I have just visited a supplier of teaching kits who sells to schools and coding clubs. They want a biped frog robot kit: a two-legged walking frog that pupils of about twelve build, program and drive. They expect to sell 2,000 kits a year. It is a cheap product, and its price decides whether a school buys one or a class set.

What it has to do:
- Walk forwards, turn and dance on a level, dry classroom table, lifting each foot at least 10 mm clear.
- Follow or avoid what is in front of it.
- Walk for three hours on one charge.
- Stand within 150 mm wide, 120 mm deep and 185 mm high, to suit the schools' storage trays.
- Weigh no more than 420 g with cells.
- Look like a green frog, with its works in plain view for lessons.
- Go together with screwdrivers, pliers and small spanners. Pupils don't solder.

What it has to take, because the supplier stocks these and has written lessons round them:
- A Nano controller: two rows of 15 pins at 2.54 mm pitch, rows 15.24 mm apart, loaded over USB.
- An HC-SR04 ultrasonic module: board 46 x 21 mm, M1.6 fixings 43 x 18 mm apart, two 16 mm cans 26 mm apart.
- An HM-10 radio module on four pins, for driving by phone.
- Protected 18650 cells, 18.4 mm across and 68.5 mm long, 3.7 V, 2,600 mAh. Schools buy them separately and charge them outside the robot, so they must come out without tools. We may choose how many.

Later lessons add sensors, so the controller's twelve digital pins D2 to D13 and its eight analog pins must each be reachable with 5 V and ground beside them.

How we make it, and who supplies the rest, is open.

## Design

**What one foot has to carry**

I allow 370 g with cells, an estimate, so the weight is 3.63 N. In the worst case all of it stands on one foot while the other is in the air. The robot also has to survive a pupil's program that drives a joint against a stop, so every joint must take its motor's stall.

**1. Four joints, no knees**

Each leg gets a hip that swivels about a vertical axis and an ankle that tilts the foot sideways. The ankles tip the weight over one foot; the hips then swing the body round it.
- One motor with cranks would be cheaper, but it repeats one gait and can't be programmed to turn or dance.
- Knees need at least six servos. At 0.7 A each these stall at 4.2 A, and every extra joint adds cost.

**2. Tipping by a push, not by overlapping feet**

The ankle axes are 54 mm apart, so the weight starts 27 mm inward of each. A foot that reached under it would meet the other foot. I keep the feet apart and let the foot that is about to lift push off with its outer edge.
- That edge is 30.7 mm outward of the ankle axis and 25.5 mm below it, so it reaches √(30.7² + 25.5²) = 39.9 mm.
- At a lean of 15° the pushing ankle stands 25.5 + 54 sin 15° = 39.5 mm high, so the foot still reaches the floor.
- The weight should then be about 4 mm inside the standing sole. The body leans on to 20°, about 7 mm inside. Both are estimates to be tested.
- With the hips swung 25°, the lifted foot clears 54 cos 25° sin 20° = 16.7 mm.

**3. One servo for all four joints**

I take a metal-gear micro servo: 0.18 N m at stall, about half of that lasting, 600°/s and 180° of travel.
- Ankle: the floor can't push further in than the sole's inner toe edge, 19.9 mm from the axis. 3.63 N x 19.9 mm = 0.072 N m, against 0.09 lasting. Push-off may take about 0.1 N m for a moment.
- Hip: turning a loaded foot on the table, with friction of 0.5 at a mean radius of 30 mm, takes 0.5 x 3.63 x 0.03 = 0.054 N m.

**4. Letting the horns carry load**

Screws alone would do this badly: the hip's two lie in one line, with little lever against roll, and the ankle has only one. Each horn's 6.95 mm hub therefore sits in a reamed 7 mm seat in its plate. The 0.05 mm of play over the seat's 2.7 mm allows about 1° of tilt.
- At the hip, two screws at 11 mm radius pass the twist: 0.18 / 0.022 = 8 N each.
- At the ankle, one screw at 13 mm takes 0.18 / 0.013 = 14 N.

The hip has no bearing beyond the servo's own bush. Roll from an ankle's stall puts 6 x 180 / (7 x 2.7²) = 21 MPa on its horn seat, against about 45 for moist nylon; wear of the bush is to be tested. The ankle has a second bearing: a front leg plate alone would hang the weight 22 mm off-centre on the servo shaft. A second leg plate, 44 mm behind the first, turns on a 3 x 8 x 4 mm flanged ball bearing in the foot's rear upright and shares it.

The leg's top plate is 29.5 mm above the ankle axis. The servo upright's corner swings at 24.6 mm and the hip horn's underside is at 27.5 mm, which leaves 2.9 mm.

**5. Cells between the hips**

One cell holds 3.7 x 2.6 = 9.6 Wh, or 2.4 h at the estimated 4 W of walking: too short. Four stalled servos would also draw 14 W / 3.7 V = 3.8 A from it. Two in series give 19.2 Wh and 4.8 h.

Cells under the controller board would be shut in. I hang the holder under the upper deck, open side down, and cut a window in the lower deck. The cells lie 1.7 mm from each hip servo, and the lower deck keeps 3.75 mm of sheet between their window and the servo's; together these set the 54 mm between hips. The decks are 30 mm apart, so the 21 mm of servo above the lower deck leaves 9 mm for leads.

**6. A shield that survives stalled servos**

A two-layer FR4 board, 57 x 54 mm, stands 10 mm over the upper deck. Its 3 A step-down covers 4 x 0.7 = 2.8 A of servos and 0.025 A of sensor and radio, which leaves 0.17 A for later sensors. The fuse holds 1.1 A, above the 0.55 A of walking, and trips from 1.95 A, below the plug's lasting 2 A. A small push switch steers MOSFETs that carry the current.

**7. Frog, frame and window in one sheet**

All seventeen plates are 3 mm clear green acrylic, laser-cut. It shows the works and needs no paint. Moulding would need ten tools for 2,000 kits a year; plywood would hide the mechanism.

Flat plates need a corner joint. Tabs enter slots with 0.25 mm of play, and an M3 screw pulls on a nut in a cross slot. At 80 N the two 2.2 x 3 mm necks over a leg's nut see 80 / 13.2 = 6 MPa in shear. Acrylic loses preload, so plain nuts, standoff screws and horn screws get acrylic-safe locking varnish.

The ultrasonic cans become the eyes. A slot between them clears the module's crystal and leaves a 1.3 mm web to each eye hole.

**8. Leads that follow the legs**

Each ankle lead loops behind its leg and is held by keyholes in the rear leg plate and the lower deck's rim. These keep it out of the cells' way. The route is up to about 225 mm, so I buy servos with 250 mm leads.

**Making**
- Laser: ten plate shapes. Measure each lot of sheet and match the slots to it.
- Ream: horn seats and bearing seats. The bearing slips in, since a press fit would craze acrylic.
- Drill: the horn-screw, pivot-screw and sensor holes. Countersink the face's screw hole from below, because the cell holder covers it.
- Left and right legs share every plate; handed ones are turned over.
- Shield: etched, and soldered before packing. The cell holder's lead gets its sleeve and plug then too.
- Bought: servos, horns, bearings, brass standoffs, holder, modules, screws and foam tape.

**Assembly**
1. Set all servos to mid-travel.
2. Fit the sensor to the face. Fit standoffs, face, holder, shield, controller and radio to the upper deck.
3. Screw the hip servos to the lower deck, then join the decks from below.
4. Bolt up each rear pivot on the bench, where tools reach both ends. Run the locknut down only until it seats.
5. Build each leg as an open frame and fit it to its hip. A straight driver reaches the horn screw from below.
6. Add the ankle servo on its upright, then the foot plate, tape and sole. Holes in the sole keep the foot's screws within reach.
7. Plug in the leads, and put the cells in last. A ribbon pulls each one out, down through the window and forward between the legs.

**Check against the brief**
- Foot lift of 10 mm: met by geometry, 16.7 mm. Balance, walking, turning and dancing: to be tested.
- Follow or avoid: sensor fitted; to be tested.
- Three hours: 4.8 h worked from estimated power; to be tested.
- Size: met, about 130 of 150 mm wide with toes turned out, 105 of 120 mm deep with lead loops, 167 of 185 mm high.
- 420 g: 370 g estimated; to be weighed.
- Green, works in view: met.
- Hand tools, no soldering by pupils: met.
- Supplier's modules, and cells out without tools: met, with two 15-pin sockets 15.24 mm apart, sensor holes at 43 x 18 mm, a four-pin radio header, and a window at least 34 mm wide for 18.4 mm cells.
- Twenty pins with 5 V and ground: met; the robot itself uses six.
- Cheap: not costed; parts and making have to be priced for 2,000 kits before release.

**Trade-offs I accept, and points still open**
- Open pin headers have no key, so a plug can go on reversed or overhanging. This stays open: the shield needs keyed headers, spaced to fit.
- The radio shares the USB's serial port and must be pulled off for an upload.
- One hip turned alone brings the feet together at about 25° toe-in; a pupil's program may not respect that. One stalled servo draws about 0.5 A from the cells, too little to trip the fuse, and can overheat. The kit's code must limit angles and stall time.
- The ankle's push-off slightly exceeds the servo's lasting torque, for 0.6 s in every 4 s. With 0.072 N m in between, the r.m.s. is 0.077 N m against 0.09; motor heat over three hours is still to be measured.
- The switch is the only stop.

design.py (build123d, millimetres) builds the pieces and their assembly, and ends with product, the parts list, where each made piece names the folder of its shop programs. Its other words: bodies: what moves as one, the first standing still; joins: how the copies of a body hold; joints: a tree, each at 0 in the pose drawn; cables: drawn only; order: each copy with the way it comes from, and how far; show: about six seconds of the product at work; yearly: how many are made in a year; spec: the ratings, loads, sizes and flows of such a product; drives: what moves each axis; balances: it walks, flies, swims or balances. Part 1 of 2:

FILE: design.py
"""Frog biped robot kit: seventeen laser-cut acrylic plates, four micro servos and a controller shield.

Left and right are the robot's own: its right is -x, and it faces -y.
"""
from functools import cache
from math import cos, radians, sin

from build123d import *


# ---- Sheet, holes and the tab-and-nut joint that all plates share
SHEET = 3  # cast sheet; each lot is measured, and the slots follow it
TAB_PLAY, LEAD_IN = 0.25, 0.3
M3_HOLE, M2_HOLE, M16_HOLE, TAPPING_HOLE = 3.2, 2.2, 1.8, 1.45
NUT_NECK, FOOT_NUT_NECK, NUT_SLOT_DEPTH = 2.2, 3.5, 8  # from a plate's edge to its nut, and to the slot's end
NUT_POCKET, NUT_RELIEF_R = (5.7, 2.6), 0.4
KEYHOLE_D, KEYHOLE_MOUTH, KEYHOLE_INSET = 4.2, 2.2, 3  # a keyhole in a plate's edge: a servo's flat lead goes in edgewise and stays
# M3 screws on acrylic are drawn to 0.05 N m (80 N), tapping screws to 0.015 N m (40 N), the others finger-tight
# Every plain nut, standoff screw and horn screw gets a dab of acrylic-safe locking varnish, so that none depends on its preload

# ---- Standard parts
PAN_HEADS = {1.4: (2.5, 0.9), 1.6: (3.2, 1.3), 2: (4, 1.6), 3: (5.6, 2.4)}  # across, high; ISO 7045 from M1.6
TAPPING_D, TAPPING_L, TAPPING_PITCH = 1.4, 5, 0.45  # flat-tailed: 1.8 of full thread, 0.2 deep, in a horn's 1.0 hole
NUTS = {1.6: (3.2, 1.3), 2: (4, 1.6), 3: (5.5, 2.4)}  # ISO 4032: across flats, high
FLAT_HEAD_D, FLAT_HEAD_H, FLAT_CONE_D = 5.5, 1.65, 6.3  # ISO 7046 M3; its cone would meet its top at 6.3
FLAT_SUNK = 0.25  # the face's screw head under the deck's surface
COUNTERSINK_D = FLAT_CONE_D + 2 * FLAT_SUNK
LOCKNUT_H = 4  # ISO 10511 M3
STANDOFF_FLATS, STANDOFF_THREAD = 4.7, 7
BEARING_D, BEARING_W, FLANGE_D, FLANGE_W = 8, 4, 9.5, 0.9  # F693ZZ
SHIM_D, SHIM_W = 6, 0.5  # DIN 988
PIVOT_SCREW_L = 14  # 2.5 past the locknut
CELL_D, CELL_L = 18.4, 68.5  # 18650 with its protection board and button
INSULATOR_D, INSULATOR_T = 6, 0.25  # over the holder's screw heads
PITCH, PIN, PIN_BASE, PIN_UP, PIN_TAIL = 2.54, 0.64, 2.5, 6, 3  # 0.1 inch headers
SOCKET_H, PLUG_W, PLUG_H, CONTACT_GAP = 8.5, 2.5, 14, 0.62  # a contact is a little narrower than its pin

# ---- MG90S micro servo: z along its shaft from the face of its ears, +x toward its motor
SERVO_L, SERVO_W = 23, 12.2
SERVO_OFFSET = 5.4  # from the shaft to the middle of the case
SERVO_BOTTOM, SERVO_SHOULDER, SERVO_SMALL_CAP, SERVO_CAP = -21, 4, 7.4, 8
SERVO_SEAMS = (-16.2, -5)
EAR_SPAN, EAR_T, EAR_HOLES = 32.2, 2.5, 28
SERVO_WINDOW, SERVO_CORNER_R = (23.3, 12.5), 0.8
SERVO_AMPS = 0.7  # at stall
SERVO_LEAD_L = 250  # the long stock lead, which reaches from an ankle to the shield
SPLINE_D, SPLINE_TEETH, SPLINE_FROM, SPLINE_TO = 4.8, 20, 8.8, 12.2
HORN_BACK = 12  # the face of the arm that a plate is screwed to
HUB_HOLE, HUB_PLAY = 7, 0.05  # reamed H7: the horn's hub is the plate's pilot, and takes its side load and tilt
HORN_T, HORN_HUB_D, HORN_TIP_D, HORN_WEB = 2, HUB_HOLE - HUB_PLAY, 4, 0.8
HORN_HOLE, HORN_FIRST_HOLE, HORN_HOLE_STEP, HORN_REACH, HORN_ROOT_W = 1, 5, 2, 17, 6.4
ANKLE_SCREW_R, HIP_SCREW_R = 13, 11
# Standing on one leg rolls the hip with 0.07 N m, an ankle's stall with 0.18. The hub, filled by the spline, bears in its seat within 1 degree, at 8 and 21 MPa.
HIP_SCREWS = [(0, -HIP_SCREW_R), (0, HIP_SCREW_R)]

# ---- Feet and legs: y from the hip axis
TAPE_T, TAPE_W = 1, 10
TAPE_LONG, TAPE_SHORT = 40, 23
TAPE_Y, HEEL_TAPE_Y = (-25.5, 0), 27.3
TOE_D, TOE_Y, TOE_X = 7.2, -45.5, (7, 21.7)
WEB_X, WEB_Y, WEB_R, TOE_NECK, TOE_BLEND = 13.7, -32, 1.2, 2, 3
HEEL_R, HEEL_Y, FOOT_TAPER = 20.3, 16, 2.4
SOLE_HOLE = 8
UPRIGHT_W, UPRIGHT_H, UPRIGHT_R, UPRIGHT_TAB = 35, 29, 2, 9
ANKLE_RISE = 18.5  # the ankle axis over the foot plate
LEG_W, LEG_TAB, LEG_DROP, LEG_SPAN = 21, 4.5, 29.5, 47
TOP_PLATE_L, TOP_PLATE_R = 52, 1
UPRIGHT_BACK = HORN_BACK - LEG_SPAN / 2
BEARING_FRONT = LEG_SPAN / 2 - SHEET - SHIM_W - BEARING_W
PIVOT_BACK = BEARING_FRONT + FLANGE_W + SHEET
LEG_KEYHOLE_RISE = 20.5  # over the ankle axis, in the rear leg plate's inner edge
LEG_SCREW_Y = (LEG_SPAN - SHEET) / 2
FOOT_SCREWS = [(0, UPRIGHT_BACK - SHEET / 2), (-SERVO_OFFSET, PIVOT_BACK - SHEET / 2)]

# ---- Decks: x and y from their middle
DECK_R, UPPER_FRONT, LOWER_HALF_W = 46, 40.5, 42.3
DECK_GAP, SHIELD_GAP = 30, 10
POST_X, POST_Y = 27.3, 30.2
HIP_X, HIP_Y = 27, SERVO_OFFSET
CELL_WINDOW, CELL_WINDOW_R = (38, 75), 4.5
WAIST_W, WAIST_Y = 34, (-17.5, -12)  # the window narrows before it reaches the hip servos, and stays so to its rear end
DECK_KEYHOLE_ANGLE = 33  # from straight behind, outside the circle that a leg sweeps
CABLE_HOLE_X, CABLE_HOLE_D = 25.5, 12
CABLE_SLOT_END, CABLE_SLOT_W = 43.3, 3.5
POSTS = [(x, y) for y in (-POST_Y, POST_Y) for x in (-POST_X, POST_X)]

# ---- Face: heights over the upper deck
FACE_BACK = -32.6
FACE_Y = FACE_BACK - SHEET / 2
CHEEK_X, CHEEK_Z, CHEEK_R = 13.6, 19.7, 21
EYE_X, EYE_Z, EYE_HOLE, BROW_R = 13, 38, 17, 14.7
NOSE_Z, NOSE = 30.6, (11.5, 4.4)  # the slot's ends keep a web to the eye holes that the laser leaves standing
MOUTH_X, MOUTH_CORNER_Z, MOUTH_CORNER_H, UPPER_LIP_Z, LOWER_LIP_Z, LIP_R = 18.6, 18.3, 1.3, 13.9, 9.2, 8
FACE_TAB_X, FACE_TAB_W = 14.3, 10.6

# ---- HC-SR04 ultrasonic module
SENSOR_BOARD, SENSOR_HOLES = (46, 21), (43, 18)
CAN_D, CAN_H, CAN_MOUTH, MESH_T = 16, 13.4, 12.8, 0.3
CRYSTAL, CRYSTAL_H, CRYSTAL_BASE, CRYSTAL_BASE_H = (10.2, 3.6), 4, (11.1, 4.7), 0.8  # HC-49/S
SENSOR_GAP = NUTS[1.6][1]  # a nut on each screw holds the board off the face, clear of its solder tails and the crystal's base
SENSOR_TAIL_D, SENSOR_TAIL_H = 1.6, 1
SENSOR_PIN_Z, SENSOR_PIN_BACK = 8.5, 5.4  # the row over the eyes, and the bent pins behind the board's front

# ---- Holder for two 18650 cells: z from its back, toward the cells
HOLDER, HOLDER_H, HOLDER_SIDE_H, HOLDER_END, HOLDER_R = (41, 76), 20, 15.5, 2, 4
CELL_X, CELL_Z, CELL_PLAY = 10, 11.5, 0.1
CLIP_Y, CLIP_ROOT = (18, 34), 7.5  # near each end, the side walls and the divider stand free as clips
CLIP_CATCH, CLIP_LEAD_IN = 0.3, (0.5, 1)  # a lip on both sides of each cell
RIBBON_W, RIBBON_T, RIBBON_TAIL = 8, 0.1, 26  # a pull ribbon lies behind each cell and hangs through the window
BUTTON_D, CONTACT_H, RECESS_D, RECESS_DEPTH, RIVET_D = 5, 0.8, 8.3, 0.8, 2.7
SPRING_L = HOLDER[1] - 2 * HOLDER_END - CONTACT_H - CELL_L
HOLDER_SCREWS = [(-CELL_X, 10), (CELL_X, -10)]
HOLDER_FLOOR = 1.7  # up to the top of the screw heads, which lie below the cradles

# ---- Shield: the outline of a shortened Uno shield, x and y as on the decks
BOARD_T, PAD_HOLE = 1.6, 1
SHIELD_X, SHIELD_Y = (-26.5, 30.5), (-25, 29)
SHIELD_STEP, SHIELD_NOSE_Y = 2.5, (-20, 14.5)
SHIELD_HOLES = [(-24, -22), (28, -17), (-24, 25.5), (28, 11)]
NANO_AT, NANO_ROWS, NANO_PINS, NANO_BOARD = (-4.4, 5.3), 15.24, 15, (43.2, 17.8)
NANO_LIFT = 1.2  # bare pin between the sockets and the controller's headers
USB = (9.2, 7.7, 4)  # mini B
DIGITAL_AT, DIGITAL_COUNT = (-14.6, 19.8), 12  # the column of D13; D2 is the last
ANALOG_AT, ANALOG_COUNT = (5, -12.3), 8
SERIAL_AT, I2C_AT = (25.2, 6), (24, -3)
LOW_VOLT_AT, LOW_VOLT_COUNT = (20.8, 16), 3  # two-pin outlets of 3.3 V and ground, one behind the other
LOW_VOLT_STEP = 1.5 * PITCH  # off the 0.1 inch grid, so that no plug reaches from one outlet to the next
PAD_ROW_Y, POWER_PADS, ANALOG_PADS = -22, (-9.5, 8), (13.4, 6)  # first x, count
SWITCH_AT, SWITCH_W, SWITCH_BASE_H, SWITCH_H, SWITCH_PINS = (-21, 18.4), 7, 5, 10, (2, 5)
SWITCH_CATCH = (0.5, 4, 4.5)
INLET_Y, INLET, INLET_PITCH = -13.8, (6, 7.9, 5.5), 2  # JST PH, two poles
CAPACITOR_AT, CAPACITOR_D, CAPACITOR_H = (-3.3, -11.7), 6.3, 5.4
POWER_PLUG, POWER_PLUG_OUT = (6.9, 5.8, 3.8), 3

# ---- Wires
SERVO_CORE, JUMPER_CORE, POWER_CORE = 1.1, 1.3, 1.3
SPLICE_D, SPLICE_L, SPLICE_FROM, SPLICE_WAY = 2.4, 8.5, (-28.8, -2.5, 1), (-0.2, 0.4, 0.9)  # from the upper deck

# ---- HM-10 radio module
RADIO_CARRIER, RADIO_BOARD, RADIO_FROM = (15.4, 1.2, 42), (13, 0.8, 27), 8
SLEEVE_T, SLEEVE_L = 0.2, 37

FOOT_Z = 2 * SHEET + TAPE_T
ANKLE_Z = FOOT_Z + ANKLE_RISE
TOP_PLATE_Z = ANKLE_Z + LEG_DROP
LOWER_Z = TOP_PLATE_Z + HORN_BACK  # top of the lower deck
UPPER_Z = LOWER_Z + DECK_GAP + SHEET  # top of the upper deck
SHIELD_Z = UPPER_Z + SHIELD_GAP + BOARD_T  # top of the shield
RIGHT, LEFT = SIDES = (-1, 1)
TOE_OUT = {RIGHT: 14, LEFT: 5}
SERVO_HALF_TRAVEL = 90

ON_BASE = (Align.CENTER, Align.CENTER, Align.MIN)
UNDER_BASE = (Align.CENTER, Align.CENTER, Align.MAX)
RISING = (Align.CENTER, Align.MIN)
HANGING = (Align.CENTER, Align.MAX)


def pair(x, y):
    return [(-x, y), (x, y)]


def row(count):
    """Places along a 0.1 inch header, from its middle."""
    return [(k - (count - 1) / 2) * PITCH for k in range(count)]


def columns(first, count):
    return [(first[0] + k * PITCH, first[1]) for k in range(count)]


DIGITAL, ANALOG = columns(DIGITAL_AT, DIGITAL_COUNT), columns(ANALOG_AT, ANALOG_COUNT)
LOW_VOLT = [(LOW_VOLT_AT[0], LOW_VOLT_AT[1] + k * LOW_VOLT_STEP) for k in range(LOW_VOLT_COUNT)]
NANO_ROW_Y = (NANO_AT[1] - NANO_ROWS / 2, NANO_AT[1] + NANO_ROWS / 2)
SWITCH_LEGS = [(k * SWITCH_PINS[0], y * SWITCH_PINS[1] / 2) for y in (-1, 1) for k in (-1, 0, 1)]
SENSOR_SCREWS = [(x * SENSOR_HOLES[0] / 2, y * SENSOR_HOLES[1] / 2) for y in (-1, 1) for x in (-1, 1)]


# ======================================================================== acrylic plates
@cache
def nut_slot(neck):
    """The cross slot for an M3 screw and its nut, rising from a plate's edge."""
    with BuildSketch() as slot:
        Rectangle(M3_HOLE, NUT_SLOT_DEPTH, align=RISING)
        with Locations((0, neck)):
            Rectangle(*NUT_POCKET, align=RISING)
            SlotOverall(NUT_POCKET[0] + 2 * NUT_RELIEF_R, 2 * NUT_RELIEF_R, align=RISING)  # rounds the two loaded corners
    return slot.sketch


@cache
def tenon(width):
    """A tab through one sheet, rising from a plate's edge, with a lead-in at its corners."""
    with BuildSketch() as outline:
        Rectangle(width, SHEET, align=RISING)
        chamfer(outline.vertices().group_by(Axis.Y)[-1], LEAD_IN)
    return outline.sketch


@cache
def keyhole():
    """A way for a servo's lead, rising from a plate's edge."""
    with BuildSketch() as way_in:
        Rectangle(KEYHOLE_MOUTH, KEYHOLE_INSET, align=RISING)
        with Locations((0, KEYHOLE_INSET)):
            Circle(KEYHOLE_D / 2)
    return way_in.sketch


def make_face_plate():
    with BuildPart() as face:
        with BuildSketch() as outline:
            with Locations(*pair(CHEEK_X, CHEEK_Z)):
                Circle(CHEEK_R)
            with Locations(*pair(EYE_X, EYE_Z)):
                Circle(BROW_R)
            Rectangle(2 * CHEEK_X, EYE_Z, align=RISING)
            Rectangle(4 * CHEEK_R, CHEEK_R, align=HANGING, mode=Mode.SUBTRACT)
            fillet([v for v in outline.vertices() if v.Y > CHEEK_Z and (abs(v.X) < 1 or abs(v.X) > 2 * EYE_X) and abs(v.Y - EYE_Z) > 0.5], 1)
            with Locations(*pair(FACE_TAB_X, 0)):
                add(tenon(FACE_TAB_W), rotation=180)
            add(nut_slot(NUT_NECK), mode=Mode.SUBTRACT)
            with Locations(*pair(EYE_X, EYE_Z)):
                Circle(EYE_HOLE / 2, mode=Mode.SUBTRACT)
            with Locations((0, NOSE_Z)):
                SlotOverall(*NOSE, mode=Mode.SUBTRACT)
        extrude(amount=SHEET)
        with BuildSketch() as mouth:
            top = MOUTH_CORNER_Z + MOUTH_CORNER_H
            Polygon((0, LOWER_LIP_Z), (MOUTH_X, MOUTH_CORNER_Z), (MOUTH_X, top), (0, UPPER_LIP_Z), (-MOUTH_X, top), (-MOUTH_X, MOUTH_CORNER_Z), align=None)
            corners = [v for v in mouth.vertices() if abs(v.X) > 1]
            fillet([v for v in mouth.vertices() if abs(v.X) < 1], LIP_R)
            fillet(corners, MOUTH_CORNER_H / 3)
        extrude(amount=SHEET, mode=Mode.SUBTRACT)
        with Locations(*[(x, EYE_Z + y, SHEET) for x, y in SENSOR_SCREWS]):
            Hole(M16_HOLE / 2)
    return face.part


def make_upper_deck():
    with BuildPart() as deck:
        with BuildSketch():
            Circle(DECK_R)
            with Locations((0, -UPPER_FRONT)):
                Rectangle(2 * DECK_R, DECK_R, align=HANGING, mode=Mode.SUBTRACT)
            with Locations(*pair(FACE_TAB_X, FACE_Y)):
                Rectangle(FACE_TAB_W + TAB_PLAY, SHEET + TAB_PLAY, mode=Mode.SUBTRACT)
            with Locations(*pair(CABLE_HOLE_X, 0)):
                Circle(CABLE_HOLE_D / 2, mode=Mode.SUBTRACT)
            with Locations((-(CABLE_HOLE_X + CABLE_SLOT_END) / 2, 0)):
                SlotOverall(CABLE_SLOT_END - CABLE_HOLE_X, CABLE_SLOT_W, mode=Mode.SUBTRACT)
            with Locations(*POSTS, *SHIELD_HOLES, *HOLDER_SCREWS):
                Circle(M3_HOLE / 2, mode=Mode.SUBTRACT)
        extrude(amount=SHEET)
        with Locations(Location((0, FACE_Y, 0), (180, 0, 0))):  # the cell holder lies over the face's screw
            CounterSinkHole(M3_HOLE / 2, COUNTERSINK_D / 2, counter_sink_angle=90)
    return deck.part


def deck_keyhole(side):
    """On the lower deck's rim, with y toward its middle."""
    return Rot(0, 0, 180 - side * DECK_KEYHOLE_ANGLE) * Pos(0, -DECK_R)


def make_lower_deck():
    width, length = CELL_WINDOW
    with BuildPart() as deck:
        with BuildSketch():
            Circle(DECK_R)
            Rectangle(2 * LOWER_HALF_W, 3 * DECK_R, mode=Mode.INTERSECT)
            with Locations(*pair(HIP_X, 0)):
                RectangleRounded(*SERVO_WINDOW, SERVO_CORNER_R, rotation=90, mode=Mode.SUBTRACT)
                with GridLocations(0, EAR_HOLES, 1, 2):
                    Circle(M2_HOLE / 2, mode=Mode.SUBTRACT)
            with Locations(*POSTS):
                Circle(M3_HOLE / 2, mode=Mode.SUBTRACT)
            with Locations(*map(deck_keyhole, SIDES)):
                add(keyhole(), mode=Mode.SUBTRACT)
        extrude(amount=SHEET)
        with BuildSketch() as window:
            half = [(width / 2, -length / 2), (width / 2, WAIST_Y[0]), (WAIST_W / 2, WAIST_Y[1]), (WAIST_W / 2, length / 2)]
            Polygon(*half, *[(-x, y) for x, y in reversed(half)], align=None)
            fillet(window.vertices(), CELL_WINDOW_R)
        extrude(amount=SHEET, mode=Mode.SUBTRACT)
    return deck.part


def make_leg_top_plate():
    with BuildPart() as plate:
        with BuildSketch():
            RectangleRounded(LEG_W, TOP_PLATE_L, TOP_PLATE_R)
            with GridLocations(LEG_W, 2 * LEG_SCREW_Y, 2, 2):
                Rectangle(2 * LEG_TAB + TAB_PLAY, SHEET + TAB_PLAY, mode=Mode.SUBTRACT)
            with GridLocations(0, 2 * LEG_SCREW_Y, 1, 2):
                Circle(M3_HOLE / 2, mode=Mode.SUBTRACT)
        extrude(amount=SHEET)
        with Locations(Rot(180, 0, 0)):  # the horn's hub comes in from below
            CounterSinkHole(HUB_HOLE / 2, HUB_HOLE / 2 + LEAD_IN, counter_sink_angle=90)
        with Locations(*[(x, y, SHEET) for x, y in HIP_SCREWS]):
            Hole(TAPPING_HOLE / 2)
    return plate.part


@cache
def lug(reach, neck):
    """A round-ended plate about the ankle axis, with two tabs and a nut slot at its far edge."""
    with BuildSketch() as outline:
        Circle(LEG_W / 2)
        Rectangle(LEG_W, reach, align=RISING)
        with Locations(*pair((LEG_W - LEG_TAB) / 2, reach)):
            add(tenon(LEG_TAB))
        with Locations((0, reach)):
            add(nut_slot(neck), rotation=180, mode=Mode.SUBTRACT)
    return outline.sketch


def make_front_leg_plate():
    with BuildPart() as plate:
        extrude(lug(LEG_DROP, NUT_NECK), amount=SHEET)
        with Locations((0, 0, SHEET)):
            CounterSinkHole(HUB_HOLE / 2, HUB_HOLE / 2 + LEAD_IN, counter_sink_angle=90)
        with Locations((0, ANKLE_SCREW_R, SHEET)):
            Hole(TAPPING_HOLE / 2)
    return plate.part


def make_rear_leg_plate():
    """The left leg's plate; turned over, it is the right one's."""
    with BuildPart() as plate:
        with BuildSketch():
            add(lug(LEG_DROP, NUT_NECK))
            with Locations((-LEG_W / 2, LEG_KEYHOLE_RISE)):
                add(keyhole(), rotation=-90, mode=Mode.SUBTRACT)
        extrude(amount=SHEET)
        with Locations((0, 0, SHEET)):  # for the pivot screw
            Hole(M3_HOLE / 2)
    return plate.part


def make_pivot_upright():
    with BuildPart() as plate:
        extrude(lug(ANKLE_RISE, FOOT_NUT_NECK), amount=SHEET)
        with Locations((0, 0, SHEET)):  # H7 slip seat of the F693 bearing; the plate is shut in between its flange and the rear leg plate
            CounterSinkHole(BEARING_D / 2, BEARING_D / 2 + LEAD_IN, counter_sink_angle=90)
    return plate.part


def make_servo_upright():
    with BuildPart() as plate:
        with BuildSketch() as outline:
            Rectangle(UPRIGHT_W, UPRIGHT_H, align=RISING)
            fillet(outline.vertices().group_by(Axis.Y)[-1], UPRIGHT_R)
            with Locations(*pair((UPRIGHT_W - UPRIGHT_TAB) / 2, 0)):
                add(tenon(UPRIGHT_TAB), rotation=180)
            add(nut_slot(FOOT_NUT_NECK), mode=Mode.SUBTRACT)
            with Locations((0, ANKLE_RISE)):
                Rectangle(*SERVO_WINDOW, mode=Mode.SUBTRACT)
            with Locations(*pair(EAR_HOLES / 2, ANKLE_RISE)):
                Circle(M2_HOLE / 2, mode=Mode.SUBTRACT)
        extrude(amount=SHEET)
    return plate.part


@cache
def foot_outline():
    """Four round toes with webs between them, straight sides and a round heel."""
    taper = radians(FOOT_TAPER)
    heel = (HEEL_R * cos(taper), HEEL_Y + HEEL_R * sin(taper))
    side = (heel[0] + (heel[1] - TOE_Y) * sin(taper) / cos(taper), TOE_Y)
    half = [heel, side, (TOE_X[1] - TOE_NECK, TOE_Y), (WEB_X, WEB_Y), (TOE_X[0] + TOE_NECK, TOE_Y), (TOE_X[0] - TOE_NECK, TOE_Y)]
    with BuildSketch() as outline:
        with BuildLine():
            Polyline(*half, (0, WEB_Y), *[(-x, y) for x, y in reversed(half)])
            ThreePointArc((-heel[0], heel[1]), (0, HEEL_Y + HEEL_R), heel)
        make_face()
        with Locations(*pair(TOE_X[0], TOE_Y), *pair(TOE_X[1], TOE_Y)):
            Circle(TOE_D / 2)
        fillet([v for v in outline.vertices() if TOE_Y + 1 < v.Y < WEB_Y - 1], TOE_BLEND)
        fillet([v for v in outline.vertices() if abs(v.Y - WEB_Y) < 0.01], WEB_R)
    return outline.sketch


def make_foot_plate():
    """The left foot's plate; turned over, it is the right one's."""
    with BuildPart() as plate:
        with BuildSketch():
            add(foot_outline())
            for (x, y), width, tab in zip(FOOT_SCREWS, (UPRIGHT_W, LEG_W), (UPRIGHT_TAB, LEG_TAB)):
                with Locations((x, y)):
                    Circle(M3_HOLE / 2, mode=Mode.SUBTRACT)
                    with GridLocations(width - tab, 0, 2, 1):
                        Rectangle(tab + TAB_PLAY, SHEET + TAB_PLAY, mode=Mode.SUBTRACT)
        extrude(amount=SHEET)
    return plate.part


def make_sole():
    with BuildPart() as sole:
        with BuildSketch():
            add(foot_outline())
            with Locations(*FOOT_SCREWS):
                Circle(SOLE_HOLE / 2, mode=Mode.SUBTRACT)  # room for the screw heads
        extrude(amount=SHEET)
    return sole.part


# ======================================================================== shield
def shield_pins():
    """Every place where a lead goes through the shield."""
    pins = [(NANO_AT[0] + x, y) for y in NANO_ROW_Y for x in row(NANO_PINS)]
    pins += [(x + step, y) for x, y in LOW_VOLT for step in row(2)]
    pins += [(x, y + step) for x, y in DIGITAL + ANALOG for step in row(3)]
    pins += [(x + step, y) for x, y in (SERIAL_AT, I2C_AT) for step in row(4)]
    pins += [(SWITCH_AT[0] + x, SWITCH_AT[1] + y) for x, y in SWITCH_LEGS]
    return pins + [p for x, count in (POWER_PADS, ANALOG_PADS) for p in columns((x, PAD_ROW_Y), count)]


def shield_corners():
    (x0, x1), (y0, y1), (n0, n1), step = SHIELD_X, SHIELD_Y, SHIELD_NOSE_Y, SHIELD_STEP
    return [(x0, y0), (x1 - step, y0), (x1 - step, n0 - step), (x1, n0), (x1, n1), (x1 - step, n1 + step), (x1 - step, y1), (x0, y1)]


def make_shield():
    with BuildPart() as board:
        with BuildSketch():
            Polygon(*shield_corners(), align=None)
            with Locations(*SHIELD_HOLES):
                Circle(M3_HOLE / 2, mode=Mode.SUBTRACT)
            with Locations(*shield_pins()):
                Circle(PAD_HOLE / 2, mode=Mode.SUBTRACT)
        extrude(amount=BOARD_T)
    return board.part


def header_strip(count):
    with BuildSketch() as strip:
        with GridLocations(PITCH, 0, count, 1):
            Rectangle(PLUG_W, PLUG_W)
        chamfer(strip.vertices(), 0.3)
        Rectangle((count - 1) * PITCH, PLUG_W - 0.8)
    return strip.sketch


def make_pin_header(count):
    strip = header_strip(count)
    with BuildPart() as header:
        extrude(strip, amount=PIN_BASE)
        with Locations(*[(x, 0, -PIN_TAIL) for x in row(count)]):
            Box(PIN, PIN, PIN_TAIL + PIN_BASE + PIN_UP, align=ON_BASE)
    return header.part


def make_controller_socket():
    with BuildPart() as socket:
        Box(NANO_PINS * PITCH + 0.4, PLUG_W, SOCKET_H, align=ON_BASE)
        with GridLocations(PITCH, 0, NANO_PINS, 1):
            Box(PIN, PIN, PIN_TAIL, align=UNDER_BASE)
        with Locations(*[(x, 0, SOCKET_H) for x in row(NANO_PINS)]):
            Box(CONTACT_GAP, CONTACT_GAP, PIN_UP - NANO_LIFT, align=UNDER_BASE, mode=Mode.SUBTRACT)
    return socket.part


def make_switch_base():
    with BuildPart() as base:
        Box(SWITCH_W, SWITCH_W, SWITCH_BASE_H, align=ON_BASE)
        with Locations(*[(x, y, SWITCH_BASE_H) for x, y in pair((SWITCH_W - SWITCH_CATCH[0]) / 2, 0)]):
            Box(*SWITCH_CATCH, align=UNDER_BASE, mode=Mode.SUBTRACT)
        with Locations(*SWITCH_LEGS):
            Box(PIN, PIN, PIN_TAIL, align=UNDER_BASE)
    return base.part


def make_switch_top():
    """The switch's cover, with its plunger latched down."""
    with BuildPart() as top:
        Box(SWITCH_W, SWITCH_W, SWITCH_H - SWITCH_BASE_H, align=ON_BASE)
        fillet(top.edges().group_by(Axis.Z)[-1], 0.4)
        with Locations(*pair((SWITCH_W - SWITCH_CATCH[0]) / 2, 0)):  # the catches that hold it on the base
            Box(*SWITCH_CATCH, align=UNDER_BASE)
        with Locations((0, 0, SWITCH_H - SWITCH_BASE_H)):
            Box(3.4, 3.4, 1, align=ON_BASE)
            Box(2, 3, 3.5, align=ON_BASE)
    return top.part


def make_bulk_capacitor():
    with BuildPart() as capacitor:
        Box(CAPACITOR_D + 0.3, CAPACITOR_D + 0.3, 0.8, align=ON_BASE)
        chamfer(capacitor.edges().filter_by(Axis.Z).group_by(Axis.X)[-1], 1)
        Cylinder(CAPACITOR_D / 2, CAPACITOR_H, align=ON_BASE)
        fillet(capacitor.edges().sort_by(Axis.Z)[-1], 0.4)
    return capacitor.part


def make_power_inlet():
    """JST PH side-entry header; its mouth is at x = 0 and looks toward -x."""
    with BuildPart() as inlet:
        Box(*INLET, align=(Align.MIN, Align.CENTER, Align.MIN))
        with Locations((0, 0, INLET[2] / 2)):
            Box(POWER_PLUG[0] - POWER_PLUG_OUT, POWER_PLUG[1] - 0.03, POWER_PLUG[2] - 0.03, align=(Align.MIN, Align.CENTER, Align.CENTER), mode=Mode.SUBTRACT)
        with Locations((0, 0, INLET[2])):
            Box(3, 2, 1, align=(Align.MIN, Align.CENTER, Align.MAX), mode=Mode.SUBTRACT)  # keyway
        with Locations((INLET[0], -INLET_PITCH / 2), (INLET[0], INLET_PITCH / 2)):
            Box(2.6, 0.5, 0.5, align=(Align.MIN, Align.CENTER, Align.MIN))
    return inlet.part


def make_power_plug():
    """JST PH housing; its wires leave at x = 0."""
    with BuildPart() as plug:
        Box(*POWER_PLUG, align=(Align.MIN, Align.CENTER, Align.CENTER))
        Box(1, POWER_PLUG[1] + 1, POWER_PLUG[2] + 0.8, align=(Align.MIN, Align.CENTER, Align.CENTER))
        with Locations((0, 0, POWER_PLUG[2] / 2)):
            Box(POWER_PLUG_OUT + 2.5, 1.8, 0.7, align=(Align.MIN, Align.CENTER, Align.MIN))  # key
    return plug.part


def make_plug(count):
    """A 0.1 inch crimp housing, with a window over each contact's barb."""
    with BuildPart() as plug:
        Box(PLUG_W + (count - 1) * PITCH, PLUG_W, PLUG_H, align=ON_BASE)
        with GridLocations(PITCH, 0, count, 1):
            Box(CONTACT_GAP, CONTACT_GAP, PIN_UP + 0.5, align=ON_BASE, mode=Mode.SUBTRACT)
        with Locations(*[(x, -PLUG_W / 2, 4.8) for x in row(count)]):
            Box(1.4, 0.8, 1.8, mode=Mode.SUBTRACT)
        with Locations(*[(x, -PLUG_W / 2, 7.5) for x in row(count)]):
            Box(1.4, 0.3, 4, mode=Mode.SUBTRACT)
    return plug.part


# ======================================================================== bought modules
def make_controller_board():
    with BuildPart() as board:
        Box(*NANO_BOARD, BOARD_T, align=ON_BASE)
        with GridLocations(PITCH, NANO_ROWS, NANO_PINS, 2):
            Box(PIN, PIN, BOARD_T, align=ON_BASE, mode=Mode.SUBTRACT)
        with Locations((0, 0, BOARD_T)):
            with Locations((-5, 0)):
                Box(7, 7, 1.2, rotation=(0, 0, 45), align=ON_BASE)  # ATmega328P
                with PolarLocations(4, 4, start_angle=45):
                    with GridLocations(0, 0.8, 1, 8):
                        Box(1.2, 0.35, 0.6, align=ON_BASE)
            with Locations((6, 0)):
                Box(3.6, 6, 1.8, align=ON_BASE)  # reset button
                Box(1.4, 2.8, 2.5, align=ON_BASE)
            with Locations((12, 0)), GridLocations(0, 2.4, 1, 4):
                Box(2, 1.2, 0.7, align=ON_BASE)  # lamps
        with Locations((-9, 0)):
            Box(10, 4, 1.5, align=UNDER_BASE)  # USB bridge
    return board.part


def make_controller_header():
    """The strip round the controller's pins; z = 0 is the board's underside."""
    strip = header_strip(NANO_PINS)
    with BuildPart() as header:
        extrude(strip, amount=-PIN_BASE)
        with GridLocations(PITCH, 0, NANO_PINS, 1):
            Box(PIN, PIN, PIN_BASE, align=UNDER_BASE, mode=Mode.SUBTRACT)
    return header.part


def make_controller_pin():
    """A pin with its cone of solder; z = 0 is the board's top."""
    with BuildPart() as pin:
        Box(PIN, PIN, BOARD_T + PIN_BASE + PIN_UP, align=UNDER_BASE)
        Cone(0.9, 0.25, 1.6, align=ON_BASE)
    return pin.part


def make_usb_socket():
    length, width, height = USB
    with BuildPart() as socket:
        with BuildSketch(Plane.YZ) as shell:
            half = [(width / 2 - 0.5, 0), (width / 2 - 0.5, 1.4), (width / 2, 2.2), (width / 2, height)]
            Polygon(*half, *[(-y, z) for y, z in reversed(half)], align=None)
            fillet(shell.vertices().group_by(Axis.Y)[-1], 0.5)
        extrude(amount=length)
        with BuildSketch(Plane.YZ):
            add(shell.sketch)
            offset(amount=-0.4)
            with Locations((0, 2.4)):
                Rectangle(5, 1, mode=Mode.SUBTRACT)  # tongue
        extrude(amount=6, mode=Mode.SUBTRACT)
        with Locations(*[(2.8, y, height) for y in (-2.2, 0, 2.2)]):  # spring tongues, lanced from the top
            Box(2.4, 1.2, 0.4, align=UNDER_BASE, mode=Mode.SUBTRACT)
            Box(1.8, 0.6, 0.4, align=(Align.MIN, Align.CENTER, Align.MAX))
        for side in SIDES:
            with Locations((length - 1.8, side * width / 2, 2.8)):  # windows for the insert's catches
                Box(3, 0.6, 0.8, mode=Mode.SUBTRACT)
            with Locations((2.8, side * width / 2, 0), (length - 1.2, side * width / 2, 0)):  # solder feet
                Box(1.6, 2, 0.4, align=ON_BASE)
    return socket.part


def make_sensor_board():
    """z = 0 is its front; the chips and the bent pins are on its back."""
    with BuildPart() as board:
        with BuildSketch():
            Rectangle(*SENSOR_BOARD)
            with Locations(*SENSOR_SCREWS):
                Circle(M16_HOLE / 2, mode=Mode.SUBTRACT)
        extrude(amount=-BOARD_T)
        with Locations((-14, 0, -BOARD_T), (14, 0, -BOARD_T)):
            Box(4, 8.7, 1.5, align=UNDER_BASE)
        with Locations((0, -2, -BOARD_T)):
            Box(8.7, 4, 1.5, align=UNDER_BASE)
        with Locations((0, SENSOR_PIN_Z, -BOARD_T)):
            Box(4 * PITCH, PLUG_W, PIN_BASE, align=UNDER_BASE)
        with Locations(*[(x, SENSOR_PIN_Z, 0) for x in row(4)]):
            Box(PIN, PIN, SENSOR_PIN_BACK, align=UNDER_BASE)
            Cone(SENSOR_TAIL_D / 2, PIN / 2, SENSOR_TAIL_H, align=ON_BASE)  # soldered tails
        with Locations(*[(x, SENSOR_PIN_Z - PIN / 2, -SENSOR_PIN_BACK) for x in row(4)]):
            Box(PIN, PIN_UP + 1, PIN, align=(Align.CENTER, Align.MIN, Align.CENTER))
    return board.part


def make_sensor_can():
    with BuildPart() as can:
        Cylinder(CAN_D / 2, CAN_H, align=ON_BASE)
        fillet(can.edges().sort_by(Axis.Z)[-1], 0.5)
        with Locations((0, 0, CAN_H)):
            Hole(CAN_MOUTH / 2, 2 * MESH_T + 0.6)
    return can.part


def make_sensor_mesh():
    """The woven screen, over the dark cone behind it."""
    with BuildPart() as mesh:
        Cylinder(CAN_MOUTH / 2, MESH_T + 0.6, align=ON_BASE)
        with BuildSketch(Plane.XY.offset(0.6)):
            with Locations(*[p for p in GridLocations(0.9, 0.9, 14, 14).local_locations if p.position.length < CAN_MOUTH / 2 - 0.5]):
                Rectangle(0.55, 0.55)
        extrude(amount=MESH_T, mode=Mode.SUBTRACT)
    return mesh.part


def make_sensor_crystal():
    with BuildPart() as crystal:
        with BuildSketch():
            SlotOverall(*CRYSTAL)
        extrude(amount=CRYSTAL_H)
        fillet(crystal.edges().group_by(Axis.Z)[-1], 0.4)
        with BuildSketch():
            SlotOverall(*CRYSTAL_BASE)
        extrude(amount=CRYSTAL_BASE_H)
    return crystal.part


def make_radio_carrier():
    """The carrier board, standing on its four-pole socket."""
    with BuildPart() as carrier:
        Box(4 * PITCH, PLUG_W, SOCKET_H + 2, align=ON_BASE)
        with GridLocations(PITCH, 0, 4, 1):
            Box(CONTACT_GAP, CONTACT_GAP, PIN_UP + 0.5, align=ON_BASE, mode=Mode.SUBTRACT)
        with Locations((0, PLUG_W / 2, RADIO_FROM)):
            Box(*RADIO_CARRIER, align=(Align.CENTER, Align.MIN, Align.MIN))
    return carrier.part


def make_radio_board():
    """The radio on its carrier: origin at the middle of its top edge, on the carrier's front."""
    width, thick, length = RADIO_BOARD
    with BuildPart() as board:
        Box(width, thick, length, align=(Align.CENTER, Align.MAX, Align.MAX))
        with Locations(*[(x, 0, -9 - 1.5 * k) for x in (-width / 2, width / 2) for k in range(12)]):
            Cylinder(0.35, 3, rotation=(90, 0, 0), mode=Mode.SUBTRACT)  # solder notches
        with BuildSketch(Plane.XZ.offset(thick)):
            with Locations((-0.5, -17)):
                Rectangle(6, 6)  # radio chip
            with Locations((4, -11)):
                Rectangle(2.5, 3.2)  # crystal
        extrude(amount=0.8)
        with BuildSketch(Plane.XZ.offset(thick)):  # chip parts between the antenna and the radio chip
            with Locations((-3, -7), (-4, -9.5)):
                Rectangle(2, 1)
            with Locations((-1, -9), (0, -9), (-0.5, -11), (2, -10.5)):
                Rectangle(0.6, 1.2)
        extrude(amount=0.5)
        with BuildSketch(Plane.XZ.offset(thick)):  # meander antenna
            with Locations(*[(x, -3.3) for x in (-5.5, -3.7, -1.4, 0.4, 2.2, 4, 5.8)]):
                Rectangle(0.5, 4.6)
            with Locations((-4.6, -1.2), (-2.8, -1.2), (-2.3, -1.2), (-0.5, -5.4), (1.3, -1.2), (3.1, -5.4), (4.9, -1.2)):
                Rectangle(2.3, 0.4)
        extrude(amount=0.1)
    return board.part


def make_radio_sleeve():
    """Clear shrink tube round the module; origin as the radio board's."""
    front = RADIO_BOARD[1] + 0.8
    with BuildPart() as sleeve:
        with BuildSketch() as section:
            with Locations((0, (RADIO_CARRIER[1] - front) / 2)):
                RectangleRounded(RADIO_CARRIER[0] + 2 * SLEEVE_T, RADIO_CARRIER[1] + front + 2 * SLEEVE_T, SLEEVE_T)
                Rectangle(RADIO_CARRIER[0], RADIO_CARRIER[1] + front, mode=Mode.SUBTRACT)
        extrude(section.sketch, amount=2.5)
        extrude(section.sketch, amount=2.5 - SLEEVE_L)
    return sleeve.part


def make_cell_holder():
    width, length = HOLDER
    inside, lip, (flare, lead) = length - 2 * HOLDER_END, CELL_D / 2 - CLIP_CATCH, CLIP_LEAD_IN
    with BuildPart() as holder:
        Box(width, length, HOLDER_H, align=ON_BASE)
        fillet(holder.edges().filter_by(Axis.Y).group_by(Axis.Z)[-1], HOLDER_R)
        fillet([e for face in holder.faces().filter_by(Axis.Y) for e in face.edges() if e.center().Z > 1], 0.8)
        with BuildSketch(Plane.XZ):  # two cradles; side walls and divider close over the cells
            with Locations(*pair(CELL_X, CELL_Z)):
                Circle(CELL_D / 2 + CELL_PLAY)
                Rectangle(2 * lip, HOLDER_H, align=RISING)
            with Locations(*pair(CELL_X, HOLDER_SIDE_H)):
                Polygon((-lip, -lead), (lip, -lead), (lip + flare, 0), (-lip - flare, 0), align=None)
            with Locations((0, HOLDER_SIDE_H)):
                Rectangle(2 * width, HOLDER_H, align=RISING)
        extrude(amount=inside / 2, both=True, mode=Mode.SUBTRACT)
        with BuildSketch(Plane.XY.offset(CLIP_ROOT)):  # a bay in the middle and a slit at each end wall free the clips
            Rectangle(2 * width, 2 * CLIP_Y[0])
            with GridLocations(0, CLIP_Y[1] + inside / 2, 1, 2):
                Rectangle(2 * width, inside / 2 - CLIP_Y[1])
        extrude(amount=HOLDER_H, mode=Mode.SUBTRACT)
        for end in SIDES:
            with BuildSketch(Plane.XZ.offset(end * length / 2)):
                with Locations(*pair(CELL_X, CELL_Z)):
                    Circle(RECESS_D / 2)
            extrude(amount=-end * RECESS_DEPTH, mode=Mode.SUBTRACT)
        with BuildSketch(Plane.XZ):
            with Locations(*pair(CELL_X, CELL_Z)):
                Circle(RIVET_D / 2)
        extrude(amount=length, both=True, mode=Mode.SUBTRACT)
        with Locations((0, -length / 2, HOLDER_H / 2)):
            Box(1.4, 2 * HOLDER_END, 8, mode=Mode.SUBTRACT)
        with Locations(*[(-x, y, HOLDER_FLOOR) for x, y in HOLDER_SCREWS]):
            Cylinder(FLAT_CONE_D / 2, 3, align=ON_BASE, mode=Mode.SUBTRACT)
            CounterSinkHole(M3_HOLE / 2, FLAT_CONE_D / 2, counter_sink_angle=90)
    return holder.part


def make_holder_eyelet():
    """A contact button, riveted through an end wall; z = 0 is the wall's inside, and +z points to the cell."""
    wall = HOLDER_END - RECESS_DEPTH
    with BuildPart() as eyelet:
        Cylinder(BUTTON_D / 2, CONTACT_H, align=ON_BASE)
        Cylinder(RIVET_D / 2, wall, align=UNDER_BASE)
        with Locations((0, 0, -wall)):
            Cylinder(BUTTON_D / 2, 0.4, align=UNDER_BASE)
            Cylinder(1, 1.6, mode=Mode.SUBTRACT)
            with PolarLocations(BUTTON_D / 2, 2, start_angle=35, angular_range=220):  # where the rolled rim splits
                Box(BUTTON_D - RIVET_D, 0.6, 0.4, align=UNDER_BASE, mode=Mode.SUBTRACT)
    return eyelet.part


def make_pull_ribbon():
    """Welded into a cradle at its outer wall, round the back of the cell, and down between the cells; the origin is on the cell's axis, and +x is outward."""
    radius = CELL_D / 2
    with BuildPart() as ribbon:
        with BuildSketch(Plane.XZ):
            Circle(radius + RIBBON_T)
            Circle(radius, mode=Mode.SUBTRACT)
            Rectangle(2 * CELL_D, CELL_D, align=HANGING, mode=Mode.SUBTRACT)
            with Locations((0, CELL_Z - CLIP_ROOT)):
                Rectangle(CELL_D, CELL_D, align=(Align.MIN, Align.MAX), mode=Mode.SUBTRACT)
            with Locations((-radius, 0)):
                Rectangle(RIBBON_T, RIBBON_TAIL, align=(Align.MAX, Align.MAX))
        extrude(amount=RIBBON_W / 2, both=True)
    return ribbon.part


def make_holder_spring(front):
    """A conical contact spring, 9 long when free. The front one's tail is closed round the other cell's button; the rear one's foot goes through the wall."""
    with BuildPart() as spring:
        with BuildSketch(Plane.XZ):
            Polygon((4.2, 0), (5, 0), (3, SPRING_L), (2.2, SPRING_L), align=None)
        revolve(axis=Axis.Z)
        if front:
            with BuildSketch():
                with Locations((4.5, 0)):
                    Rectangle(2 * CELL_X - 4.5, 0.7, align=(Align.MIN, Align.CENTER))
                with Locations((2 * CELL_X, 0)):
                    Circle(BUTTON_D / 2 + 0.7)
                    Circle(BUTTON_D / 2 - 0.01, mode=Mode.SUBTRACT)
            extrude(amount=0.7)
        Box(9, 0.7, 0.7, align=ON_BASE)
        Cylinder(RIVET_D / 2, 0.4 if front else HOLDER_END, align=UNDER_BASE)
    return spring.part


def make_cell():
    with BuildPart() as cell:
        Cylinder(CELL_D / 2, CELL_L - 1.2, align=ON_BASE)
        chamfer(cell.edges().filter_by(GeomType.CIRCLE), 0.4)
        Cylinder(3.3, CELL_L, align=ON_BASE)
    return cell.part


# ======================================================================== servo
def make_servo_case():
    with BuildPart() as case:
        with BuildSketch(Plane.XY.offset(SERVO_BOTTOM)):
            with Locations((SERVO_OFFSET, 0)):
                RectangleRounded(SERVO_L, SERVO_W, SERVO_CORNER_R)
        extrude(amount=SERVO_SHOULDER - SERVO_BOTTOM)
        chamfer(case.edges().group_by(Axis.Z)[0] + case.edges().group_by(Axis.Z)[-1], 0.3)
        with BuildSketch():  # ears
            with Locations((SERVO_OFFSET, 0)):
                RectangleRounded(EAR_SPAN, SERVO_W, SERVO_CORNER_R)
                with GridLocations(EAR_HOLES, 0, 2, 1):
                    Circle(M2_HOLE / 2, mode=Mode.SUBTRACT)
                with GridLocations(EAR_SPAN, 0, 2, 1):
                    Rectangle(EAR_SPAN - EAR_HOLES, 1.1, mode=Mode.SUBTRACT)
        extrude(amount=-EAR_T)
        Cylinder(5.7, SERVO_CAP, align=ON_BASE)  # caps over the last two gears
        with Locations((6, 0)):
            Cylinder(2.7, SERVO_SMALL_CAP, align=ON_BASE)
        for seam in SERVO_SEAMS:
            with BuildSketch(Plane.XY.offset(seam)):
                with Locations((SERVO_OFFSET, 0)):
                    Rectangle(SERVO_L + 1, SERVO_W + 1)
                    RectangleRounded(SERVO_L - 0.4, SERVO_W - 0.4, 0.6, mode=Mode.SUBTRACT)
            extrude(amount=0.1, both=True, mode=Mode.SUBTRACT)
        with Locations((SERVO_OFFSET - SERVO_L / 2, 0, SERVO_SEAMS[0])):
            Box(1, 4.6, 2)  # lead outlet
        with Locations((SERVO_OFFSET, 0, SERVO_BOTTOM)), GridLocations(SERVO_L - 3.4, SERVO_W - 3.4, 2, 2):
            Cylinder(1.2, 1.2, align=ON_BASE, mode=Mode.SUBTRACT)
            with Locations((0, 0, 0.4)):  # heads of the four case screws
                Cylinder(1, 0.8, align=ON_BASE)
                Box(1.3, 0.3, 0.8, mode=Mode.SUBTRACT)
                Box(0.3, 1.3, 0.8, mode=Mode.SUBTRACT)
        Cylinder(2.03, SERVO_CAP, align=ON_BASE, mode=Mode.SUBTRACT)  # bush
        with Locations((0, 0, 2)):
            Cylinder(4.9, 2.6, align=ON_BASE, mode=Mode.SUBTRACT)  # room of the output gear
    return case.part


@cache
def spline():
    """The 20-tooth, 4.8 mm servo spline."""
    step = 180 / SPLINE_TEETH
    radii = [SPLINE_D / 2 - 0.25 * (k % 2) for k in range(2 * SPLINE_TEETH)]
    with BuildSketch() as teeth:
        Polygon(*[(r * cos(radians(k * step)), r * sin(radians(k * step))) for k, r in enumerate(radii)], align=None)
    return teeth.sketch


def make_servo_output():
    with BuildPart() as output:
        with Locations((0, 0, 0.1)):
            Cylinder(2, SPLINE_FROM - 0.1, align=ON_BASE)
        with Locations((0, 0, 2.05)):
            Cylinder(4.7, 2.5, align=ON_BASE)  # output gear
        with BuildSketch(Plane.XY.offset(SPLINE_FROM)):
            add(spline())
        extrude(amount=SPLINE_TO - SPLINE_FROM)
        with Locations((0, 0, SPLINE_TO)):
            Hole(1, 5.5)  # M2
    return output.part


def make_horn(arms):
    """A servo horn with one arm or two, along +y and -y; z = 0 is the arms' back."""
    with BuildSketch() as arm:
        Polygon(*pair(HORN_ROOT_W / 2, 0), *pair(HORN_TIP_D / 2, HORN_REACH)[::-1], align=None)
        with Locations((0, HORN_REACH)):
            Circle(HORN_TIP_D / 2)
        with Locations(*[(0, r) for r in range(HORN_FIRST_HOLE, HORN_REACH + 1, HORN_HOLE_STEP)]):
            Circle(HORN_HOLE / 2, mode=Mode.SUBTRACT)
    with BuildPart() as horn:
        with BuildSketch():
            with PolarLocations(0, arms):
                add(arm.sketch)
        extrude(amount=HORN_T)
        with BuildSketch(Plane.XY.offset(SPLINE_FROM - HORN_BACK)):
            Circle(HORN_HUB_D / 2)
        extrude(amount=HORN_BACK - SPLINE_FROM + HORN_T + 0.2)
        with BuildSketch(Plane.XY.offset(SPLINE_FROM - HORN_BACK)):
            add(spline())
        extrude(amount=SPLINE_TO - SPLINE_FROM, mode=Mode.SUBTRACT)
        with Locations((0, 0, SPLINE_FROM - HORN_BACK)):
            Cone(SPLINE_D / 2 + LEAD_IN, SPLINE_D / 2 - LEAD_IN, 2 * LEAD_IN, align=ON_BASE, mode=Mode.SUBTRACT)
        with Locations((0, 0, HORN_T + 0.2)):
            CounterBoreHole(M2_HOLE / 2, 2.4, HORN_T + 0.2 - (SPLINE_TO - HORN_BACK + HORN_WEB))
    return horn.part


# ======================================================================== hardware
def cross_recess(across):
    """The room of a cross-head driver, below z = 0."""
    with BuildPart() as recess:
        Box(across, across / 4, across, align=UNDER_BASE)
        Box(across / 4, across, across, align=UNDER_BASE)
        Cone(across / 6, across / 2, across / 2, align=UNDER_BASE, mode=Mode.INTERSECT)
    return recess.part

def make_pan_screw(d, length):
    (across, high), point = PAN_HEADS[d], 0.12 * d
    recess = cross_recess(0.55 * across)
    with BuildPart() as screw:
        with BuildSketch(Plane.XZ):
            with BuildLine():
                Polyline((0.29 * across, high), (0, high), (0, -length), (d / 2 - point, -length), (d / 2, point - length), (d / 2, 0), (across / 2, 0), (across / 2, 0.42 * high))
                TangentArc((across / 2, 0.42 * high), (0.29 * across, high), tangent=(0, 1))
            make_face()
        revolve(axis=Axis.Z)
        with Locations((0, 0, high)):
            add(recess, mode=Mode.SUBTRACT)
    return screw.part


def make_flat_screw(length):
    recess = cross_recess(3)
    with BuildPart() as screw:
        with BuildSketch(Plane.XZ):
            Polygon((0, 0), (0, -length), (1.2, -length), (1.5, 0.3 - length), (1.5, -FLAT_HEAD_H), (FLAT_HEAD_D / 2, (FLAT_HEAD_D - FLAT_CONE_D) / 2), (FLAT_HEAD_D / 2, 0), align=None)
        revolve(axis=Axis.Z)
        add(recess, mode=Mode.SUBTRACT)
    return screw.part


def hexagon_bar(flats, high):
    """A hexagon with its corners turned off at both ends."""
    with BuildPart() as bar:
        Cylinder(0.6 * flats, high, align=ON_BASE)
        chamfer(bar.edges().filter_by(GeomType.CIRCLE), 0.09 * flats)
        with BuildSketch():
            RegularPolygon(flats / 2, 6, major_radius=False)
        extrude(amount=high, mode=Mode.INTERSECT)
    return bar.part


def make_nut(d):
    blank = hexagon_bar(*NUTS[d])
    with BuildPart() as nut:
        add(blank)
        Hole(d / 2)
    return nut.part


def make_locknut():
    blank = hexagon_bar(*NUTS[3])
    with BuildPart() as nut:
        add(blank)
        Cylinder(2.6, LOCKNUT_H, align=ON_BASE)
        fillet(nut.edges().group_by(Axis.Z)[-1], 0.5)
        Hole(1.5)
    return nut.part


def make_standoff(length):
    blank = hexagon_bar(STANDOFF_FLATS, length)
    with BuildPart() as standoff:
        add(blank)
        with Locations((0, 0, 0), (0, 0, length)):
            Cylinder(1.5, 2 * STANDOFF_THREAD, mode=Mode.SUBTRACT)
    return standoff.part


def make_ring(outside, bore, width):
    with BuildPart() as ring:
        with BuildSketch():
            Circle(outside / 2)
            Circle(bore / 2, mode=Mode.SUBTRACT)
        extrude(amount=width)
    return ring.part


def make_bearing_outer():
    with BuildPart() as ring:
        Cylinder(BEARING_D / 2, BEARING_W, align=ON_BASE)
        Cylinder(FLANGE_D / 2, FLANGE_W, align=ON_BASE)
        with Locations((0, 0, 0), (0, 0, BEARING_W)):
            Cylinder(3.4, 0.5, mode=Mode.SUBTRACT)
        Hole(2.33)
    return ring.part


def make_insulator():
    with BuildPart() as disc:
        Cylinder(INSULATOR_D / 2, INSULATOR_T, align=ON_BASE)
    return disc.part


def make_tape(length):
    with BuildPart() as tape:
        Box(length, TAPE_W, TAPE_T, align=ON_BASE)
    return tape.part


# ======================================================================== places
STANDING = Rot(90, 0, 0)  # a plate's z points forward, its y up
FLIPPED = Rot(180, 0, 0)
QUARTER = Rot(0, 0, 90)


def leg(side):
    """On the floor under the hip axis."""
    return Pos(side * HIP_X, HIP_Y, 0) * Rot(0, 0, side * TOE_OUT[side])


def handed(side):
    """A plate that is cut for the left is turned over for the right."""
    return Pos(0, 0, SHEET) * Rot(0, 180, 0) if side == RIGHT else Pos()


def foot(side, z):
    """A foot layer with its underside at z."""
    return leg(side) * Pos(side * SERVO_OFFSET, 0, z) * handed(side)


def hip_servo(side):
    return Plane((side * HIP_X, HIP_Y, LOWER_Z), x_dir=(0, -1, 0), z_dir=(0, 0, -1)).location


def hip_output(side):
    return leg(side) * Pos(0, 0, LOWER_Z) * FLIPPED


def ankle_servo(side):
    return leg(side) * Plane((0, UPRIGHT_BACK, ANKLE_Z), x_dir=(side, 0, 0), z_dir=(0, -1, 0)).location


def ankle(side, y):
    """On the ankle axis, with z forward and y up."""
    return leg(side) * Pos(0, y, ANKLE_Z) * STANDING


def foot_joints(side):
    return [leg(side) * Pos(side * (x + SERVO_OFFSET), y, FOOT_Z) for x, y in FOOT_SCREWS]


def leg_joints(side):
    return [leg(side) * Pos(0, y, TOP_PLATE_Z) * FLIPPED for y in (-LEG_SCREW_Y, LEG_SCREW_Y)]


def on_shield(x, y, z=0):
    return Pos(x, y, SHIELD_Z + z)


def digital(pin):
    return DIGITAL[13 - pin]


# Each tab-and-nut joint: origin where the two plates meet, z into the one that has the nut.
LIMB_JOINTS = [place for side in SIDES for place in leg_joints(side) + foot_joints(side)]
FACE_JOINT = Pos(0, FACE_Y, UPPER_Z)
NUT_SEATS = [place * Pos(0, 0, neck) for place, neck in zip(LIMB_JOINTS, 2 * ([NUT_NECK] * 2 + [FOOT_NUT_NECK] * 2))] + [FACE_JOINT * Pos(0, 0, NUT_NECK)]
SERVOS = [hip_servo(side) for side in SIDES] + [ankle_servo(side) for side in SIDES]
OUTPUTS = [hip_output(side) for side in SIDES] + [ankle(side, UPRIGHT_BACK) for side in SIDES]
HORN_FIXINGS = [place * Pos(x, y) for place in OUTPUTS[:2] for x, y in HIP_SCREWS] + [place * Pos(0, ANKLE_SCREW_R) for place in OUTPUTS[2:]]
EARS = [servo * Pos(SERVO_OFFSET + end * EAR_HOLES / 2, 0) for servo in SERVOS for end in SIDES]
SENSOR = Pos(0, FACE_BACK + SENSOR_GAP, UPPER_Z + EYE_Z) * STANDING
HOLDER_AT = Pos(0, 0, UPPER_Z - SHEET) * Rot(0, 180, 0)
HOLDER_HEADS = [Pos(x, y, UPPER_Z - SHEET - HOLDER_FLOOR) * FLIPPED for x, y in HOLDER_SCREWS]
WALL_Y = HOLDER[1] / 2 - HOLDER_END
CELL_AXIS_Z = UPPER_Z - SHEET - CELL_Z
NANO = on_shield(*NANO_AT, SOCKET_H + NANO_LIFT + PIN_BASE)
RADIO = on_shield(*SERIAL_AT, PIN_BASE)
RADIO_TOP = RADIO * Pos(0, PLUG_W / 2, RADIO_FROM + RADIO_CARRIER[2] - 1)
POWER_PLUG_AT = on_shield(SHIELD_X[0] - POWER_PLUG_OUT, INLET_Y, INLET[2] / 2)
SPLICE = Pos(0, 0, UPPER_Z) * Plane(SPLICE_FROM, z_dir=SPLICE_WAY).location
SERVO_PINS = (3, 2, 5, 4)  # right hip, left hip, right ankle, left ankle
SERVO_PLUGS = [on_shield(*digital(pin), PIN_BASE) * QUARTER for pin in SERVO_PINS]
# The sensor's ground, echo, trigger and 5 V, at its own pins and at the shield.
JUMPER_TOPS = [Pos(x, FACE_BACK + SENSOR_GAP + SENSOR_PIN_BACK, UPPER_Z + EYE_Z + SENSOR_PIN_Z + 0.8) for x in row(4)]
JUMPER_PINS = ((7, 1), (7, -1), (6, -1), (6, 0))  # column, and row: -1 signal, 0 supply, 1 ground
JUMPER_ENDS = [on_shield(digital(pin)[0], digital(pin)[1] + line * PITCH, PIN_BASE) for pin, line in JUMPER_PINS]


def contact(side, end):
    """On a cell's axis at the inside of the holder's front (-1) or rear (1) wall, with z toward the cell."""
    return Plane((side * CELL_X, end * WALL_Y, CELL_AXIS_Z), x_dir=(-side, 0, 0), z_dir=(0, -end, 0)).location


if __name__ == "__main__":
    top_plate, front_plate, rear_plate = make_leg_top_plate(), make_front_leg_plate(), make_rear_leg_plate()
    servo_upright, pivot_upright, foot_plate, sole = make_servo_upright(), make_pivot_upright(), make_foot_plate(), make_sole()
    case, output, hip_horn, ankle_horn = make_servo_case(), make_servo_output(), make_horn(2), make_horn(1)
    m3x6, m3x10, flat_screw, m3_nut, locknut = make_pan_screw(3, 6), make_pan_screw(3, 10), make_flat_screw(10), make_nut(3), make_locknut()
    m2x10, m2x5, m2_nut, m16x10, m16_nut, tapping = make_pan_screw(2, 10), make_pan_screw(2, 5), make_nut(2), make_pan_screw(1.6, 10), make_nut(1.6), make_pan_screw(TAPPING_D, TAPPING_L)
    long_standoff, short_standoff, long_tape, short_tape = make_standoff(DECK_GAP), make_standoff(SHIELD_GAP), make_tape(TAPE_LONG), make_tape(TAPE_SHORT)
    outer_ring, inner_ring, shim, pivot_screw = make_bearing_outer(), make_ring(4.6, 3, BEARING_W), make_ring(SHIM_D, 3, SHIM_W), make_pan_screw(3, PIVOT_SCREW_L)
    insulator, ribbon = make_insulator(), make_pull_ribbon()
    header_2, header_3, header_4, socket, servo_plug, jumper_plug = make_pin_header(2), make_pin_header(3), make_pin_header(4), make_controller_socket(), make_plug(3), make_plug(1)
    nano_header, nano_pin, can, mesh, eyelet, cell = make_controller_header(), make_controller_pin(), make_sensor_can(), make_sensor_mesh(), make_holder_eyelet(), make_cell()
    assembly = Compound(children=[
        Pos(0, 0, LOWER_Z - SHEET) * make_lower_deck(),  # Lower deck-1
        Pos(0, 0, UPPER_Z - SHEET) * make_upper_deck(),  # Upper deck-1
        Pos(0, FACE_BACK, UPPER_Z) * STANDING * make_face_plate(),  # Face plate-1
        *[leg(side) * Pos(0, 0, TOP_PLATE_Z) * top_plate for side in SIDES],  # Leg top plate
        *[ankle(side, SHEET - LEG_SPAN / 2) * front_plate for side in SIDES],  # Front leg plate
        *[ankle(side, LEG_SPAN / 2) * handed(side) * rear_plate for side in SIDES],  # Rear leg plate
        *[leg(side) * Pos(side * SERVO_OFFSET, UPRIGHT_BACK, FOOT_Z) * STANDING * servo_upright for side in SIDES],  # Servo upright
        *[ankle(side, PIVOT_BACK) * Rot(0, 0, 180) * pivot_upright for side in SIDES],  # Pivot upright
        *[foot(side, FOOT_Z - SHEET) * foot_plate for side in SIDES],  # Foot plate
        *[foot(side, 0) * sole for side in SIDES],  # Sole
        *[leg(side) * Pos(side * SERVO_OFFSET, y, SHEET) * long_tape for side in SIDES for y in TAPE_Y],  # Long tape
        *[leg(side) * Pos(side * SERVO_OFFSET, HEEL_TAPE_Y, SHEET) * short_tape for side in SIDES],  # Heel tape
        *[place * case for place in SERVOS],  # Servo case
        *[place * output for place in OUTPUTS],  # Servo output
        *[place * Pos(0, 0, HORN_BACK) * hip_horn for place in OUTPUTS[:2]],  # Hip horn
        *[place * Pos(0, 0, HORN_BACK) * ankle_horn for place in OUTPUTS[2:]],  # Ankle horn
